Electricians who run low-voltage distribution boards need a fuse link that protects a cable against both overload and short circuit. It is a 200 A knife-blade fuse link of size NH2, class gG. It goes into existing NH2 bases and fuse switches with the standard NH pulling handle, indoors, in air up to 40 °C. It works once and is then replaced. The person at the board must see at a glance which link has blown.

It is a trade consumable in the middle price range. Cost matters at every piece, but not ahead of safe breaking. We make 200,000 a year.

Our works has metal presses, machining, moulding, kilns, joining, plating and assembly lines. Suppliers cover castings, extrusions, wire, springs, fasteners, minerals and sheet goods.

| Need | Target or limit |
|---|---|
| Breaking, AC 50 Hz | 50 kA at 690 V, 120 kA at 500 V |
| Overload | carries 250 A for 3 h; opens within 3 h at 320 A |
| Loss at 200 A | at most 20 W |
| Blades, for the base's jaws | 150 ±2.5 mm overall, 6 ±0.2 thick, at least 25 high |
| Between the jaws, which are 80 mm apart | at most 75 mm long over all end hardware |
| Body | at most 60 mm wide and 61 high, reaching at most 15 below the blades' lower edge |
| Two T-shaped lugs for the handle | 62 ±2.5 mm apart inside, 68 ±2.5 outside; 2.5 ±0.5 thick; neck 6 wide, starting 48 above the blades' lower edge; about 10 high |
| Handle's pull | 400 N |
| Creepage between the ends, once blown | at least 14 mm |
| Blown sign | moves at least 4 mm |
| Mass | at most 800 g |

**Design reasoning**

## Two kinds of fault, one conductor

An overload of 320 A must open the link slowly, while 250 A must not. A short circuit must be cut before it reaches its peak. At 50 kA the fault current rises at 314 × 1.41 × 50,000, or about 22 A per microsecond, towards 71 kA. The link therefore has to melt within about a millisecond, and then hold back up to 976 V (690 × 1.414).

The mechanical loads are smaller. The handle pulls with 400 N, normally 200 N on each lug. The jaws hold each blade about 57.5 mm from the link's middle, so 200 N there bends the blade's root, at 31.5 mm, with about 5.2 N·m.

## Shutting the arc in

The arc must burn in something that cools it and lets nothing out. Quartz sand does this: it melts into an insulating glass around the arc. The sand needs a strong, heatproof, insulating tube with closed ends.

| Choice | Taken | Alternative | Why it loses |
|---|---|---|---|
| Tube | square outside, 59 mm, bore 45 | round, 60 mm, bore 45 | a 3.3 mm screw hole in a 7.5 mm wall leaves 2.1 mm each side; the square's corners leave 4.5 mm to the bore |
| Conductor | two strips, 15 × 0.2 | one strip, 15 × 0.4 | same copper, but half the surface against the sand |
| Blade's anchor | separate foot, staked cold | foot brazed on | brazing heat softens the copper that the jaws grip |
| Blown sign | leaf spring on the end plate | spring plunger | only 3.6 mm is free outside each plate, so its housing would have to take up sand room |

The body is 63 mm long. With gaskets, plates and screw heads it comes to 74.2 mm.

## Six arcs in series

Each strip has six rows of three holes. Every hole takes 4 mm of the width, so 3 mm of copper is left in a row: 0.6 mm² per strip and 1.2 mm² in all. With copper's melting constant of about 90,000 A²s/mm⁴, the necks melt at 1.2² × 90,000, or about 130,000 A²s. At 50 kA that comes after some 0.9 ms, at about 20 kA. Six arcs then share the voltage, about 163 V each at the 690 V peak.

For overloads, a tin bead sits in a groove across the middle of each strip and reaches both neighbouring rows. Tin melts near 230 °C and dissolves the necks beside it, far below copper's own melting point. I estimate that this happens at 280 to 300 A. A type test must confirm it.

The strips are cranked 4 mm away from the blade stubs. This puts sand on both faces and lets the strip flex as it warms.

## Holding the blades without loading the strips

Each blade passes through a slot in its end plate and is staked into a 5 mm brass foot. Two M4 screws draw the foot towards the plate, with the gasket between, so the handle's pull goes from lug through plate, screws and foot to the blade. The strips lie outside this path.

A knock on the blade's tip must not push the foot into the sand. Two ledges in the body lie 0.1 mm behind each foot, with about 120 mm² of bearing. Fixed ledges would normally stop the finished conductor from entering the body. Here the bore has two flats 37 mm apart, and the foot reaches 18 mm from the axis on its longer side. It slides through on its side with 0.5 mm to spare, and a quarter turn puts it over the ledges.

## Lugs from thin sheet

The plates are 2 mm aluminium. That alone would sit on the lug's lower thickness limit, so the lug's rim is pressed 0.7 mm inward, which leaves a T-shaped rib and 2.7 mm overall. The body's 2 mm end chamfer gives the rim room. The neck is 6 × 2 = 12 mm². Even with all 400 N on one lug it sees 33 MPa, against a yield near 190. Brass plates would add about 70 g, most of the margin in mass.

## A sign that line voltage releases

A nichrome wire of 0.2 mm runs beside the strips and holds a folded leaf down. Its 2.2 Ω lies in parallel with an estimated 0.3 mΩ, so it carries about 0.03 A. When the strips part, line voltage melts it. The 16 mm flag opens 26°, and its tip moves 16 × sin 26° = 7 mm.

## Materials and processes at 200,000 a year

| Piece | Material | Process | What it asks of the shape |
|---|---|---|---|
| Body | steatite | pressed along the bore, fired, glazed, ends and ledges ground | no undercuts; roomy screw holes in the plates |
| Blades (2) | copper, silver-plated | cropped from bar, coined, staked | stub and tenon near the bar's thickness |
| Feet (2) | brass | stamped, drilled, tapped | slot wider than the strip is thick |
| Strips (2) | copper | pierced and bent on a multi-slide | holes clear of bends |
| Two end plates | aluminium 5052-H32 | stamped and pressed | shallow step, rounded corners |
| Two gaskets | aramid paper | die-cut | webs of 3 mm or more |
| Indicator spring | stainless 301 | stamped and folded | fold radius of five thicknesses |
| Indicator wire | nichrome | cut, bent after fitting | a tail long enough to grip |
| Fill plug | brass, nickel-plated | deep-drawn, swelled in place | rounded bottom |

Bought: eight ST3.9 × 16 thread-cutting screws, hardened for ceramic, four M4 × 8 screws, tin solder and graded quartz sand. The corner screws cut 0.3 mm into the flats of square holes, and the dust falls into the holes' corners.

## Building from the inside out

1. Stake the blades into their feet. Melt tin into the strips' grooves. Rivet the spring to its plate.
2. Braze both strips to the stubs in a jig that sets length and alignment. Braze the wire to the near foot.
3. Slide the body over on its side and turn it back.
4. Fit gaskets and plates, threading the wire through. Drive the screws with both blades in one slotted jig.
5. Hold the flag down, pull the wire taut, bend it over and weld it. Paint the flag red.
6. Fill with sand on a vibrating table, check by weight, then press in the plug and swell it.
7. Measure the cold resistance and gauge blades and lugs.

## Check against the brief

| Target | Verdict |
|---|---|
| Breaking capacity | to be tested |
| 250 A and 320 A | to be tested; estimate lies between them |
| Loss, 20 W | to be tested; estimate 14 W warm |
| Air up to 40 °C | to be tested at 200 A; estimate 125 °C at the strips |
| Overall 150, blade 6 thick | met at nominal |
| Blade at least 25 high | 25.0 nominal, with nothing in hand; coining must hold the plus side |
| 75 over end hardware | met while healthy, 74.2; missed once blown, as the open flag's tip stands 42.4 from the middle |
| Body 60 × 61, 15 below blade | met at nominal: 59 × 59, 14 below; firing must keep the width within 1 mm over |
| Lugs | met: 62.4 inside, 67.8 outside, 2.7 thick, neck 6, from 48 to 58.5 |
| Pull, 400 N | met in the lug by calculation; whole link to be tested |
| Creepage, 14 mm | met along the ceramic: over 60 outside, 53 between the feet; the gap burnt in the strips is to be tested |
| Sign, 4 mm | met by calculation with the present leaf: 7; to be worked out again for the one that must replace it; a leftover stub of wire may cost 1 to 2, and the release is to be tested |
| Mass, 800 g | met by estimate, 690 g |
| Cost | not costed |

Some weak spots remain:

- **Screws in ceramic.** Their torque and pull-out must be proved on fired bodies.
- **Ledge gap.** The 0.1 mm depends on closely rolled brass strip. A knocked blade flexes the plate by that much before the ledge helps.
- **Open flag.** It passes the jaws' 40 mm line by 2.4 mm, 3.6 mm above the blade's top edge. Before release, the leaf must be changed to spring along the plate, as only 3.6 mm is free outside it and the sign must move 4. The model still has the old leaf, which opens outward. It must be tried in the bases and switches, for room and for sight from the front.
- **Live lugs.** Plates, lugs and screws are live, and an open base doesn't cover them. Touch protection is left to the switch or the board's cover, and during a change to the handle with its arm guard.

design.py (build123d, millimetres) builds the pieces and their assembly, and ends with product, the parts list, where each made piece names the folder of its shop programs. Its other words: bodies: what moves as one, the first standing still; joins: how the copies of a body hold; flexible: thin and springy; order: each copy with the way it comes from, and how far; show: about six seconds of the product at work; stands: false if it is held, hung or bolted down; mounted: what a wall, door or bench holds; set: formed after fitting; limbs: a latch, tab or flap that bends as part of its piece; yearly: how many are made in a year; spec: the ratings, loads, sizes and flows of such a product; turn: leaves its place by turning; tools: tool points with their payload; fills: oil, gas, sand, potting or vacuum in a vessel, not drawn; tolerances: datums, sizes and fits that matter, by piece.

FILE: design.py
"""NH2 gG knife-blade fuse link, 200 A. In each piece, z runs along the link and y points to the lugs."""
from math import radians, sqrt, tan

from build123d import *


# Body: a square tube with bulged sides
BODY_W, BODY_L, SIDE_R, CORNER_R, BODY_CHAMFER = 59, 63, 130, 8, 2
SCREW_PITCH = 40.5
BORE_D, BORE_CHAMFER = 45, 0.5  # sand room
BORE_FLATS, LEDGE_PLAY = 37, 0.1  # two flats in the bore end in ledges under the blades' feet
PILOT_W, PILOT_R, PILOT_DEPTH, PILOT_MOUTH_D = 3.3, 0.7, 16, 5  # square holes: the screw cuts the flats, its dust falls down the corners

# Gasket: keeps the sand in at the body's end and at the blade's foot
GASKET_T, GASKET_SQUEEZE, GASKET_INSET, GASKET_HOLE_D = 0.5, 0.08, 2, 7.5
PRICK_D = 0.25  # the indicator wire's way out

# Blade: fits the jaws of an NH2 base (IEC 60269-2)
OVERALL, BLADE_T, BLADE_H, BLADE_DROP = 150, 6, 25, 3
EDGE_ANGLE, EDGE_R, TIP_R = 60, 0.5, 0.3
STUB_H, STUB_L = 15, 11  # brazing stub
TENON_H, TENON_R, TENON_PLAY, TENON_PROUD = 19, 1, 0.1, 2.4
STAKE_LAP, STAKE_T = 1.2, 1  # staked cold in the foot, so the blade stays hard

# Blade foot: its round ends centre it in the bore; it passes between the flats, and a quarter turn puts it on the ledges
FOOT_D, FOOT_H, FOOT_T, FOOT_R = 44.4, 30, 5, 3

# End plates; the lug fits the NH fuse handle (IEC 60269-2)
PLATE_T, PLATE_INSET, SLOT_PLAY = 2, 0.5, 0.25
SHOULDER_W, SHOULDER_Y, SHOULDER_ROOT_R = 19, 32.5, 3
NECK_W, NECK_R = 6, 0.5
HEAD_W, HEAD_H, LUG_TOP, HEAD_R = 10.5, 7.5, 43, 1.2
RIB_STEP, RIB_W, RIB_Y, RIB_ROOT_R, RIM_W = 0.7, 2, 28.3, 4.5, 23
PAD_W, PAD_H, PAD_R = 5.2, 3.6, 0.5
FILL_D, FILL_Y = 6.3, 18
BLADE_SCREW_PITCH = 18
CORNER_HOLE_D, BLADE_HOLE_D, WIRE_HOLE_D = 4.8, 4.5, 1.6
PEG_D, PEG_H, PEG_PITCH, PEG_Y, PEG_HEAD_D = 2.5, 1, 10, 20.5, 3.4  # rivets raised from the plate
PIT_D, PIT_DEPTH = 3, 0.7  # each is extruded from a wider pit

# Screws: those at the corners are harder than the ceramic, and cut their thread in it
CORNER_SCREW = dict(d=3.9, length=16, tip_d=0.8, tip_l=3.1, head_d=7.4, head_h=3.2, crown=0.7, edge_r=0.5)
BLADE_SCREW = dict(d=4, length=8, tip_d=3.1, tip_l=0.5, head_d=7, head_h=2.6, crown=0.8, edge_r=0.9)
CROSS_D, CROSS_W, CROSS_DEPTH, CROSS_ANGLE, CROSS_CORE, CROSS_TAPER = 4.8, 1.1, 2.2, 48, 3.8, 28
STAR_D, STAR_W, STAR_DEPTH, STAR_ANGLE, DRIVER_SLOT_DEPTH, CORNER_TURN = 5.2, 0.2, 1.5, 40, 1.2, -25

# Fill plug
PLUG_T, PLUG_L, PLUG_R = 0.4, 5.3, 0.8
PLUG_TIGHT, PLUG_SWELL = 0.1, 0.45

# Element: six like rows of necks and a groove for the solder. The two strips neck down to 1.2 mm2 together, for 200 A gG
STRIP_T, STRIP_W, STRIP_R = 0.2, 15, 0.4
TAB_L, TAB_OVERHANG, CRANK, CRANK_ANGLE, GROOVE_DEPTH = 5, 0.5, 4, 80, 1.2
HOLES, HOLE_PITCH, FIRST_ROW, ROW_PITCH = 3, 5, 3, 7
HOLE_L, OBLONG_W, DIAMOND_W, DIAMOND_R = 4, 2, 2.8, 0.5
BEAD_CROWN = 0.5

# Indicator: a folded leaf on the far plate, held down by a bare resistance wire in parallel with the strips
LEAF_T, LEAF_W, LEAF_H, LEAF_R, PEG_PLAY = 0.12, 16, 7, 1, 0.1
FLAG_W, FLAG_Y, FORK_W, FOLD_R, FOLD_Y, FLAG_SWING = 5, 11.5, 0.6, 0.6, 27.5, 26
WIRE_D, WIRE_R, WIRE_Y, WIRE_LAP, WIRE_TAIL, WELD_SINK = 0.2, 0.3, 15, 4.5, 11.5, 0.03

# Places along the link, from its middle
BODY_END = BODY_L / 2
GASKET_IN = BODY_END - GASKET_SQUEEZE / 2
PLATE_IN = BODY_END + GASKET_T - GASKET_SQUEEZE
PLATE_OUT = PLATE_IN + PLATE_T
FOOT_IN = BODY_END - FOOT_T
LEDGE = FOOT_IN - LEDGE_PLAY
BLADE_L = OVERALL / 2 - BODY_END
FLAG_OUT = PLATE_OUT + 2 * (LEAF_T + FOLD_R)
WIRE_KNEE = FLAG_OUT + WIRE_D / 2 - WELD_SINK
PLUG_D = FILL_D + PLUG_TIGHT
STUB_T = BLADE_T - TENON_PLAY

CORNERS = [(x * SCREW_PITCH / 2, y * SCREW_PITCH / 2) for y in (1, -1) for x in (-1, 1)]
BLADE_SCREWS = [(x * BLADE_SCREW_PITCH / 2, -BLADE_DROP) for x in (-1, 1)]
PEGS = [(x * PEG_PITCH / 2, PEG_Y) for x in (-1, 1)]

# The element's middle line: (out from the blade's plane, along the link)
TAB_X = (STUB_T + STRIP_T) / 2
SPAN_X = TAB_X + CRANK
TAB_START = BODY_END - STUB_L - TAB_OVERHANG
HALF_LINE = [(SPAN_X, GROOVE_DEPTH), (SPAN_X, TAB_START - CRANK / tan(radians(CRANK_ANGLE))), (TAB_X, TAB_START), (TAB_X, TAB_START + TAB_L)]
STRIP_LINE = [(x, -z) for x, z in reversed(HALF_LINE)] + [(SPAN_X - GROOVE_DEPTH, 0)] + HALF_LINE
BEAD_X = SPAN_X + STRIP_T / 2

# The indicator wire's middle line: (height, along the link). It rises from the near foot, and so clears the far one
ANCHOR_Y = FOOT_H / 2 - BLADE_DROP + WIRE_D / 2 - WELD_SINK
WIRE_LINE = [(ANCHOR_Y, FOOT_IN + WIRE_LAP), (ANCHOR_Y, FOOT_IN), (WIRE_Y, -BODY_END), (WIRE_Y, -WIRE_KNEE), (WIRE_Y + WIRE_TAIL, -WIRE_KNEE)]

ON_BASE = (Align.CENTER, Align.MIN)
UNDER_TOP = (Align.CENTER, Align.MAX)


def corners_at(sketch, width, y0, y1):
    """The corners of a symmetric sketch that are width apart, from height y0 to y1."""
    return [v for v in sketch.vertices() if abs(abs(v.X) - width / 2) < 0.01 and y0 - 0.01 < v.Y < y1 + 0.01]


def body_outline(inset=0):
    with BuildSketch() as outline:
        Circle(BODY_W)
        for centre in PolarLocations(SIDE_R - BODY_W / 2, 4).local_locations:
            with Locations(centre):
                Circle(SIDE_R - inset, mode=Mode.INTERSECT)
        fillet(outline.vertices(), CORNER_R - inset)
    return outline.sketch


def blade_section(play=0):
    """Round on top, with a V below that spreads the jaws."""
    half, slope = BLADE_T / 2, tan(radians(EDGE_ANGLE / 2))
    crown = BLADE_H / 2 - half
    apex = EDGE_R - BLADE_H / 2 - EDGE_R * sqrt(1 + 1 / slope**2)
    with BuildSketch() as section:
        with BuildLine():
            Polyline((-half, crown), (-half, apex + half / slope), (0, apex), (half, apex + half / slope), (half, crown))
            CenterArc((0, crown), half, 0, 180)
        make_face()
        fillet(section.vertices().sort_by(Axis.Y)[0], EDGE_R)
        if play:
            offset(amount=play)
    return section.sketch


def plate_outline():
    with BuildSketch() as outline:
        add(body_outline(PLATE_INSET))
        Rectangle(SHOULDER_W, SHOULDER_Y, align=ON_BASE)
        Rectangle(NECK_W, LUG_TOP, align=ON_BASE)
        with Locations((0, LUG_TOP)):
            Rectangle(HEAD_W, HEAD_H, align=UNDER_TOP)
        fillet(corners_at(outline, HEAD_W, LUG_TOP, LUG_TOP), HEAD_R)
        fillet(corners_at(outline, HEAD_W, SHOULDER_Y, LUG_TOP - HEAD_H), NECK_R)
        fillet(corners_at(outline, SHOULDER_W, 0, BODY_W / 2), SHOULDER_ROOT_R)
        fillet(corners_at(outline, SHOULDER_W, SHOULDER_Y, SHOULDER_Y) + corners_at(outline, NECK_W, SHOULDER_Y, LUG_TOP - HEAD_H), NECK_R)
    return outline.sketch


def lug_rim():
    """The field that is pressed inward, which leaves a T-shaped rib standing on the lug."""
    with BuildSketch() as rim:
        with Locations((0, RIB_Y)):
            Rectangle(RIM_W, LUG_TOP - RIB_Y + HEAD_H, align=ON_BASE)
        Rectangle(RIB_W, LUG_TOP - HEAD_H / 2, align=ON_BASE, mode=Mode.SUBTRACT)
        with Locations((0, LUG_TOP - HEAD_H / 2)):
            RectangleRounded(PAD_W, PAD_H, PAD_R, mode=Mode.SUBTRACT)
        fillet(corners_at(rim, RIB_W, RIB_Y, RIB_Y), RIB_ROOT_R)
    return rim.sketch


def end_holes():
    """The blade's slot and six screw holes, alike in plates and gaskets."""
    with BuildSketch() as holes:
        with Locations((0, -BLADE_DROP)):
            add(blade_section(SLOT_PLAY))
        with Locations(CORNERS):
            Circle(CORNER_HOLE_D / 2)
        with Locations(BLADE_SCREWS):
            Circle(BLADE_HOLE_D / 2)
    return holes.sketch


def neck_holes():
    """One half of the element: a row of oblong holes by the groove, then two rows of diamonds."""
    x, y = DIAMOND_W / 2 - DIAMOND_R, HOLE_L / 2 - DIAMOND_R
    with BuildSketch(mode=Mode.PRIVATE) as diamond:
        Polygon((x, 0), (0, y), (-x, 0), (0, -y))
        offset(amount=DIAMOND_R)
    with BuildSketch() as holes:
        with Locations([(FIRST_ROW + n * ROW_PITCH, 0) for n in (1, 2)]), GridLocations(0, HOLE_PITCH, 1, HOLES):
            add(diamond.sketch)
        with Locations((FIRST_ROW, 0)), GridLocations(0, HOLE_PITCH, 1, HOLES):
            SlotOverall(HOLE_L, OBLONG_W, rotation=90)
    return holes.sketch


def foot_outline():
    with BuildSketch() as outline:
        with Locations((0, BLADE_DROP)):
            Circle(FOOT_D / 2)
        Rectangle(BORE_D, FOOT_H, mode=Mode.INTERSECT)
        fillet(outline.edges().filter_by(GeomType.LINE).vertices(), FOOT_R)
    return outline.sketch


def make_body(stock=0):
    """stock: what is ground off each end and its ledges after firing."""
    mouth = PILOT_MOUTH_D / 2 + stock
    with BuildPart() as body:
        extrude(body_outline(), BODY_END + stock, both=True)
        chamfer(body.faces().filter_by(Axis.Z).edges(), BODY_CHAMFER + stock)
        with BuildSketch():
            Circle(BORE_D / 2)
            Rectangle(BORE_FLATS, BODY_W, mode=Mode.INTERSECT)
        extrude(amount=BODY_END, both=True, mode=Mode.SUBTRACT)
        for end in (Plane.XY.offset(BODY_END + stock), Plane.YX.offset(BODY_END + stock)):
            with BuildSketch(end), Locations(CORNERS):
                RectangleRounded(PILOT_W, PILOT_W, PILOT_R, rotation=45)
            extrude(amount=-PILOT_DEPTH - stock, mode=Mode.SUBTRACT)
            with Locations(end):
                CounterSinkHole(BORE_D / 2, BORE_D / 2 + BORE_CHAMFER + stock, BODY_END - LEDGE, 90)
                with Locations(CORNERS):
                    Cone(0, mouth, mouth, align=(Align.CENTER, Align.CENTER, Align.MAX), mode=Mode.SUBTRACT)
    return body.part


def make_blade(staked=True):
    """The tenon's two steps stand proud of the foot; staking swells it tight in the slot, and peens the steps over."""
    loose = [(0, STUB_T, TENON_H - TENON_PLAY, FOOT_T + TENON_PROUD)]
    tight = [(0, BLADE_T, TENON_H, FOOT_T), (-FOOT_T, BLADE_T, TENON_H + 2 * STAKE_LAP, STAKE_T)]
    with BuildPart() as blade:
        extrude(blade_section(), BLADE_L, dir=(0, 0, 1))
        fillet(blade.edges().group_by(Axis.Z)[-1], TIP_R)
        with BuildSketch():
            Rectangle(STUB_T, STUB_H)
        extrude(amount=-STUB_L)
        for z, thick, high, long in tight if staked else loose:
            with BuildSketch(Plane.XY.offset(z)):
                RectangleRounded(thick, high, TENON_R)
            extrude(amount=-long)
    return blade.part


def make_blade_foot():
    with BuildPart() as foot:
        with BuildSketch():
            add(foot_outline())
            RectangleRounded(BLADE_T, TENON_H, TENON_R, mode=Mode.SUBTRACT)
        extrude(amount=FOOT_T)
        with GridLocations(BLADE_SCREW_PITCH, 0, 2, 1):
            Hole(BLADE_SCREW["d"] / 2)
    return foot.part


def end_plate(hole_d, hole_y):
    with BuildPart() as plate:
        with BuildSketch():
            add(plate_outline())
            add(end_holes(), mode=Mode.SUBTRACT)
            with Locations((0, hole_y)):
                Circle(hole_d / 2, mode=Mode.SUBTRACT)
        extrude(amount=PLATE_T)
        for z, mode in ((0, Mode.ADD), (PLATE_T, Mode.SUBTRACT)):
            with BuildSketch(Plane.XY.offset(z)):
                add(plate_outline())
                add(lug_rim(), mode=Mode.INTERSECT)
            extrude(amount=-RIB_STEP, mode=mode)
    return plate.part


def make_fill_plate():
    return end_plate(FILL_D, FILL_Y)


def make_indicator_plate(headed=True):
    """Two pegs are extruded in the press. They locate the indicator spring, and are then headed over it."""
    head_h = (PEG_H - LEAF_T) * (PEG_D / PEG_HEAD_D) ** 2
    pegs = [(PLATE_T, PEG_D, PEG_H)]
    rivets = [(PLATE_T, PEG_D, LEAF_T), (PLATE_T + LEAF_T, PEG_HEAD_D, head_h)]
    with BuildPart() as plate:
        add(end_plate(WIRE_HOLE_D, WIRE_Y))
        with BuildSketch(), Locations(PEGS):
            Circle(PIT_D / 2)
        extrude(amount=PIT_DEPTH, mode=Mode.SUBTRACT)
        for z, d, height in rivets if headed else pegs:
            with BuildSketch(Plane.XY.offset(z)), Locations(PEGS):
                Circle(d / 2)
            extrude(amount=height)
    return plate.part


def end_gasket(hole_d, hole_y):
    with BuildPart() as gasket:
        with BuildSketch():
            add(body_outline(GASKET_INSET))
            add(end_holes(), mode=Mode.SUBTRACT)
            with Locations((0, hole_y)):
                Circle(hole_d / 2, mode=Mode.SUBTRACT)
        extrude(amount=GASKET_T)
    return gasket.part


def make_gasket():
    return end_gasket(GASKET_HOLE_D, FILL_Y)


def make_indicator_gasket():
    """It shuts the plate's wire hole from inside, where the arc's pressure holds it on its seat."""
    return end_gasket(PRICK_D, WIRE_Y)


def make_element():
    with BuildPart() as element:
        with BuildSketch(Plane.XZ):
            with BuildLine():
                FilletPolyline(STRIP_LINE, radius=STRIP_R + STRIP_T / 2)
            trace(line_width=STRIP_T)
        extrude(amount=STRIP_W / 2, both=True)
        with BuildSketch(Plane.ZY):
            add(neck_holes())
            mirror(about=Plane.YZ)
        extrude(amount=-2 * SPAN_X, mode=Mode.SUBTRACT)
    return element.part


def make_solder_bead():
    """As melted into the element's groove, right across the strip and up to both rows of necks, which it dissolves under overload."""
    depth, reach = GROOVE_DEPTH + STRIP_T / 2 - STRIP_T / sqrt(2), FIRST_ROW - OBLONG_W / 2
    with BuildPart() as bead:
        with BuildSketch(Plane.XZ) as section:
            with BuildLine():
                Polyline((0, reach), (0, depth), (-depth, 0), (0, -depth), (0, -reach))
                ThreePointArc((0, -reach), (BEAD_CROWN, 0), (0, reach))
            make_face()
            fillet(corners_at(section, 0, -depth, depth), STRIP_R + STRIP_T)
            fillet(section.vertices().sort_by(Axis.X)[0], STRIP_R)
        extrude(amount=STRIP_W / 2, both=True)
    return bead.part


def leaf_base():
    """The spring's base, with its tongue up to the fold."""
    with BuildSketch() as base:
        with Locations((0, PEG_Y)):
            RectangleRounded(LEAF_W, LEAF_H, LEAF_R)
            Rectangle(FLAG_W, FOLD_Y - PEG_Y, align=ON_BASE)
        fillet(corners_at(base, FLAG_W, PEG_Y, PEG_Y + LEAF_H / 2), LEAF_R)
        with Locations(PEGS):
            Circle((PEG_D + PEG_PLAY) / 2, mode=Mode.SUBTRACT)
    return base.sketch


def leaf_flag():
    """From the fold down to the tip, which is forked for the wire."""
    with BuildSketch() as flag:
        with Locations((0, FLAG_Y)):
            Rectangle(FLAG_W, FOLD_Y - FLAG_Y, align=ON_BASE)
            SlotCenterToCenter(2 * (WIRE_Y - FLAG_Y), FORK_W, rotation=90, mode=Mode.SUBTRACT)
        fillet(flag.vertices().group_by(Axis.Y)[0], LEAF_R)
    return flag.sketch


def make_indicator_spring():
    """Drawn as the wire holds it; set free, the flag stands FLAG_SWING open."""
    with BuildPart() as spring:
        extrude(leaf_base(), LEAF_T)
        revolve(spring.faces().sort_by(Axis.Y)[-1], Axis((0, FOLD_Y, LEAF_T + FOLD_R), (1, 0, 0)), 180)
        extrude(Pos(0, 0, LEAF_T + 2 * FOLD_R) * leaf_flag(), LEAF_T)
    return spring.part


def make_indicator_wire():
    """Brazed on the near foot and threaded through straight; its tail is then pulled taut, bent over the flag's fork and welded."""
    with BuildPart() as wire:
        with BuildLine(Plane.YZ) as path:
            FilletPolyline(WIRE_LINE, radius=WIRE_R)
        with BuildSketch(path.line ^ 0):
            Circle(WIRE_D / 2)
        sweep()
    return wire.part


def plug_form(wall, swell=0):
    """The cup's inside, or with no wall its outside."""
    r = PLUG_D / 2 - wall
    waist = [(r, PLUG_L - PLATE_T)] if swell else []
    with BuildPart() as form:
        with BuildSketch(Plane.XZ) as half:
            Polygon((0, wall), (r + swell, wall), *waist, (r, PLUG_L), (0, PLUG_L), align=None)
            fillet(half.vertices().group_by(Axis.Y)[0].sort_by(Axis.X)[-1], PLUG_R + PLUG_T - wall)
        revolve(axis=Axis.Z)
    return form.part


def make_fill_plug(swell=PLUG_SWELL):
    """Pressed in as a straight cup by a split punch, whose shoulder stops on the plate; the punch then swells it behind the plate."""
    with BuildPart() as plug:
        add(plug_form(0, swell))
        add(plug_form(PLUG_T, swell), mode=Mode.SUBTRACT)
    return plug.part


def pan_screw(d, length, tip_d, tip_l, head_d, head_h, crown, edge_r):
    """A pan head screw with a cross recess."""
    rim = (head_d / 2, head_h - crown)
    with BuildPart() as screw:
        with BuildSketch(Plane.XZ) as half:
            with BuildLine():
                Polyline((0, head_h), (0, -length), (tip_d / 2, -length), (d / 2, tip_l - length), (d / 2, 0), (head_d / 2, 0), rim)
                TangentArc((0, head_h), rim, tangent=(1, 0))
            make_face()
            fillet(half.vertices().group_by(Axis.X)[-1].sort_by(Axis.Y)[-1], edge_r)
        revolve(axis=Axis.Z)
        for plane in (Plane.XZ, Plane.YZ):
            with BuildSketch(plane), Locations((0, head_h)):
                Trapezoid(CROSS_D, CROSS_DEPTH, CROSS_ANGLE, rotation=180, align=ON_BASE)
            extrude(amount=CROSS_W / 2, both=True, mode=Mode.SUBTRACT)
        with BuildSketch(Plane.XY.offset(head_h)):
            RegularPolygon(CROSS_CORE / 2, 4)
        extrude(amount=-CROSS_DEPTH, taper=CROSS_TAPER, mode=Mode.SUBTRACT)
    return screw.part


def make_corner_screw():
    """Recess type Z, with a star of fine grooves between the arms of the cross."""
    with BuildPart() as screw:
        add(pan_screw(**CORNER_SCREW))
        for turn in (45, -45):
            with BuildSketch(Plane.XZ.rotated((0, 0, turn))), Locations((0, CORNER_SCREW["head_h"])):
                Trapezoid(STAR_D, STAR_DEPTH, STAR_ANGLE, rotation=180, align=ON_BASE)
            extrude(amount=STAR_W / 2, both=True, mode=Mode.SUBTRACT)
    return screw.part


def make_blade_screw():
    """Two opposite arms of the cross run out as a slot."""
    with BuildPart() as screw:
        add(pan_screw(**BLADE_SCREW))
        with BuildSketch(Plane.XY.offset(BLADE_SCREW["head_h"])):
            Rectangle(CROSS_W, BLADE_SCREW["head_d"])
        extrude(amount=-DRIVER_SLOT_DEPTH, mode=Mode.SUBTRACT)
    return screw.part


AXIS_Z = BODY_W / 2
NEAR, FAR = ENDS = [Location((0, 0, AXIS_Z), (0, 0, turn)) * Rot(90, 0, 0) for turn in (0, 180)]

if __name__ == "__main__":
    blade, foot, element, bead = make_blade(), make_blade_foot(), make_element(), make_solder_bead()
    corner_screw, blade_screw = make_corner_screw(), make_blade_screw()
    assembly = Compound(children=[
        NEAR * make_body(),  # Body-1
        *[end * Pos(0, -BLADE_DROP, BODY_END) * blade for end in ENDS],  # Blade
        *[end * Pos(0, -BLADE_DROP, FOOT_IN) * foot for end in ENDS],  # Blade foot
        *[end * Pos(0, -BLADE_DROP, 0) * element for end in ENDS],  # Element
        *[end * Pos(BEAD_X, -BLADE_DROP, 0) * bead for end in ENDS],  # Solder bead
        NEAR * Pos(0, 0, GASKET_IN) * make_gasket(),  # Gasket-1
        FAR * Pos(0, 0, GASKET_IN) * make_indicator_gasket(),  # Indicator gasket-1
        NEAR * Pos(0, 0, PLATE_IN) * make_fill_plate(),  # Fill plate-1
        FAR * Pos(0, 0, PLATE_IN) * make_indicator_plate(),  # Indicator plate-1
        *[end * Pos(x, y, PLATE_OUT) * Rot(0, 0, CORNER_TURN) * corner_screw for end in ENDS for x, y in CORNERS],  # Corner screw
        *[end * Pos(x, y, PLATE_OUT) * blade_screw for end in ENDS for x, y in BLADE_SCREWS],  # Blade screw
        FAR * Pos(0, 0, PLATE_OUT) * make_indicator_spring(),  # Indicator spring-1
        NEAR * make_indicator_wire(),  # Indicator wire-1
        NEAR * Pos(0, FILL_Y, PLATE_OUT - PLUG_L) * make_fill_plug(),  # Fill plug-1
    ])

FRONT, BACK, RIGHT, LEFT, UP = [0, -1, 0], [0, 1, 0], [1, 0, 0], [-1, 0, 0], [0, 0, 1]
product = {
    "name": "NH2 gG fuse link 200 A",
    "yearly": 200000,
    "pieces": {
        "Body": {"folder": "body", "material": "ceramic steatite", "finish": "#efefea ceramic"},
        "Blade": {"folder": "blade", "material": "copper ETP", "finish": "silver", "set": True},
        "Blade foot": {"folder": "blade_foot", "material": "brass C260", "finish": "brass"},
        "Element": {"folder": "element", "material": "copper ETP", "finish": "copper"},
        "Gasket": {"folder": "gasket", "material": "aramid paper", "finish": "#d8d2c0 card"},
        "Indicator gasket": {"folder": "indicator_gasket", "material": "aramid paper", "finish": "#d8d2c0 card"},
        "Fill plate": {"folder": "fill_plate", "material": "aluminium 5052-H32", "finish": "aluminium"},
        "Indicator plate": {"folder": "indicator_plate", "material": "aluminium 5052-H32", "finish": "aluminium", "set": True},
        "Indicator spring": {"folder": "indicator_spring", "material": "stainless spring steel 301", "finish": "red paint", "flexible": True},  # its base stays bare
        "Indicator wire": {"folder": "indicator_wire", "material": "nichrome", "finish": "stainless steel", "flexible": True, "set": True},
        "Fill plug": {"folder": "fill_plug", "material": "brass C260", "finish": "nickel", "set": True},
        "Solder bead": {"bought": "tin solder Sn99.3Cu0.7", "material": "tin", "finish": "tin", "grams": 0.3},
        "Corner screw": {"bought": "thread-cutting screw for ceramic ST3.9x16, pan head, recess Z, case 700 HV", "material": "steel", "finish": "zinc steel", "grams": 1.8,
                         "threads": [{"male": True, "d": CORNER_SCREW["d"], "pitch": -1.35, "from": [0, 0, 0], "to": [0, 0, -CORNER_SCREW["length"]]}]},
        "Blade screw": {"bought": "pan head screw JIS B1111 M4x8, cross recess and slot", "material": "steel", "finish": "zinc steel", "grams": 1.3,
                        "threads": [{"male": True, "d": BLADE_SCREW["d"], "pitch": 0.7, "from": [0, 0, 0], "to": [0, 0, -BLADE_SCREW["length"]]}]},
    },
    "bodies": {"link": []},
    "joins": [
        *[[f"Blade-{n}", f"Blade foot-{n}", "stake"] for n in (1, 2)],
        *[[f"Element-{n}", f"Blade-{m}", "solder"] for n in (1, 2) for m in (1, 2)],  # spots resistance-brazed with the stub's silver, in pulses too short to soften the blade
        *[[f"Solder bead-{n}", f"Element-{n}", "solder"] for n in (1, 2)],
        ["Indicator plate-1", "Indicator spring-1", "stake"],
        ["Indicator wire-1", "Blade foot-1", "solder"],  # resistance-brazed on the foot's upper edge, with a dot of silver paste
        ["Indicator wire-1", "Indicator spring-1", "weld"],  # spot weld on the flag
        ["Fill plug-1", "Fill plate-1", "press"],
        ["Fill plug-1", "Fill plate-1", "stake"],  # its closed end is swelled behind the plate, not peened
    ],
    "limbs": [{"name": "flag", "of": "Indicator spring-1", "box": [[-FLAG_W, FLAG_Y - 1, LEAF_T + FOLD_R], [FLAG_W, FOLD_Y, 4 * FOLD_R]],
               "at": [0, FLAG_OUT - LEAF_T / 2, AXIS_Z + FOLD_Y], "axis": [1, 0, 0], "range": [0, FLAG_SWING]}],
    # The foot's strip is cold-rolled, and close enough in thickness to clear the ledges
    "tolerances": {"Blade foot": {"datums": [[FOOT_D / 4, FOOT_H / 4, FOOT_T]], "features": [{"at": [FOOT_D / 4, FOOT_H / 4, 0], "place": LEDGE_PLAY}]}},
    "fills": [{"in": "Body-1", "of": "quartz sand", "litres": 0.079}],
    "order": [
        {"group": "near contact", "steps": [{"put": ["Blade-1"]}, {"put": ["Blade foot-1"], "from": BACK, "travel": 15}]},
        {"group": "far contact", "steps": [{"put": ["Blade-2"]}, {"put": ["Blade foot-2"], "from": FRONT, "travel": 15}]},
        *[{"group": f"strip {n}", "steps": [{"put": [f"Element-{n}"]}, {"put": [f"Solder bead-{n}"], "from": side, "travel": 10}]} for n, side in ((1, RIGHT), (2, LEFT))],
        {"group": "far end", "steps": [{"put": ["Indicator plate-1"]}, {"put": ["Indicator spring-1"], "from": BACK, "travel": 10}]},
        {"put": ["@near contact"]},
        {"put": ["@strip 1"], "from": RIGHT, "travel": 30},
        {"put": ["@far contact"], "from": BACK, "travel": 20},
        {"put": ["@strip 2"], "from": LEFT, "travel": 30},
        {"put": ["Indicator wire-1"], "from": UP, "travel": 20},
        {"put": ["Body-1"], "from": BACK, "travel": 115, "turn": {"at": [0, 0, AXIS_Z], "axis": BACK, "angle": 90}},
        {"put": ["Gasket-1"], "from": FRONT, "travel": 50},
        {"put": ["Fill plate-1"], "from": FRONT, "travel": 50},
        {"put": ["Indicator gasket-1"], "from": BACK, "travel": 50},
        {"put": ["@far end"], "from": BACK, "travel": 50},
        # All screws are driven with both blades' lower edges in one slotted jig, which keeps them in a plane
        {"put": ["Blade screw-1", "Blade screw-2"], "from": FRONT, "travel": 50},
        {"put": ["Blade screw-3", "Blade screw-4"], "from": BACK, "travel": 50},
        {"put": [f"Corner screw-{n}" for n in (1, 2, 3, 4)], "from": FRONT, "travel": 25},
        {"put": [f"Corner screw-{n}" for n in (5, 6, 7, 8)], "from": BACK, "travel": 25},
        # The flag is held down on a copper shim while the wire is pulled taut and welded; then the sand goes in
        {"put": ["Fill plug-1"], "from": FRONT, "travel": 15},
    ],
    "show": [{"move": {"flag": 0}, "seconds": 2}, {"move": {"flag": FLAG_SWING}, "seconds": 0.5}, {"move": {"flag": FLAG_SWING}, "seconds": 3.5}],
    "stands": False,
    "mounted": ["Blade-1", "Blade-2"],
    "spec": {
        "mates": [["Blade-1", "NH2 fuse", [0, 0, AXIS_Z - BLADE_DROP - BLADE_H / 2], FRONT]],
        "swap": {"pull": [0, 0, 1], "grip": "Fill plate-1", "live": True, "tools": True},  # the handle grips both plates' lugs
        "volts": 690, "amps": 200, "hz": 50, "ka": 50,  # it also breaks 120 kA at 500 V, and 100 kA at 400 V DC
        "watts_lost": 14, "ip": 0, "grams": 690,
        "hot": {"Element-1": 125, "Element-2": 125, "Indicator wire-1": 90},  # at 200 A in air of 40 C; none is a heater
        "size": [BODY_W, OVERALL, AXIS_Z + LUG_TOP],
        # The handle pulls the link out of its base with 400 N, half on each lug
        "loads": [{"on": plate, "newtons": 200, "way": [0, 0, 1], "at": [0, side * PLATE_IN, AXIS_Z + LUG_TOP - HEAD_H / 2]}
                  for plate, side in (("Fill plate-1", -1), ("Indicator plate-1", 1))],
    },
}
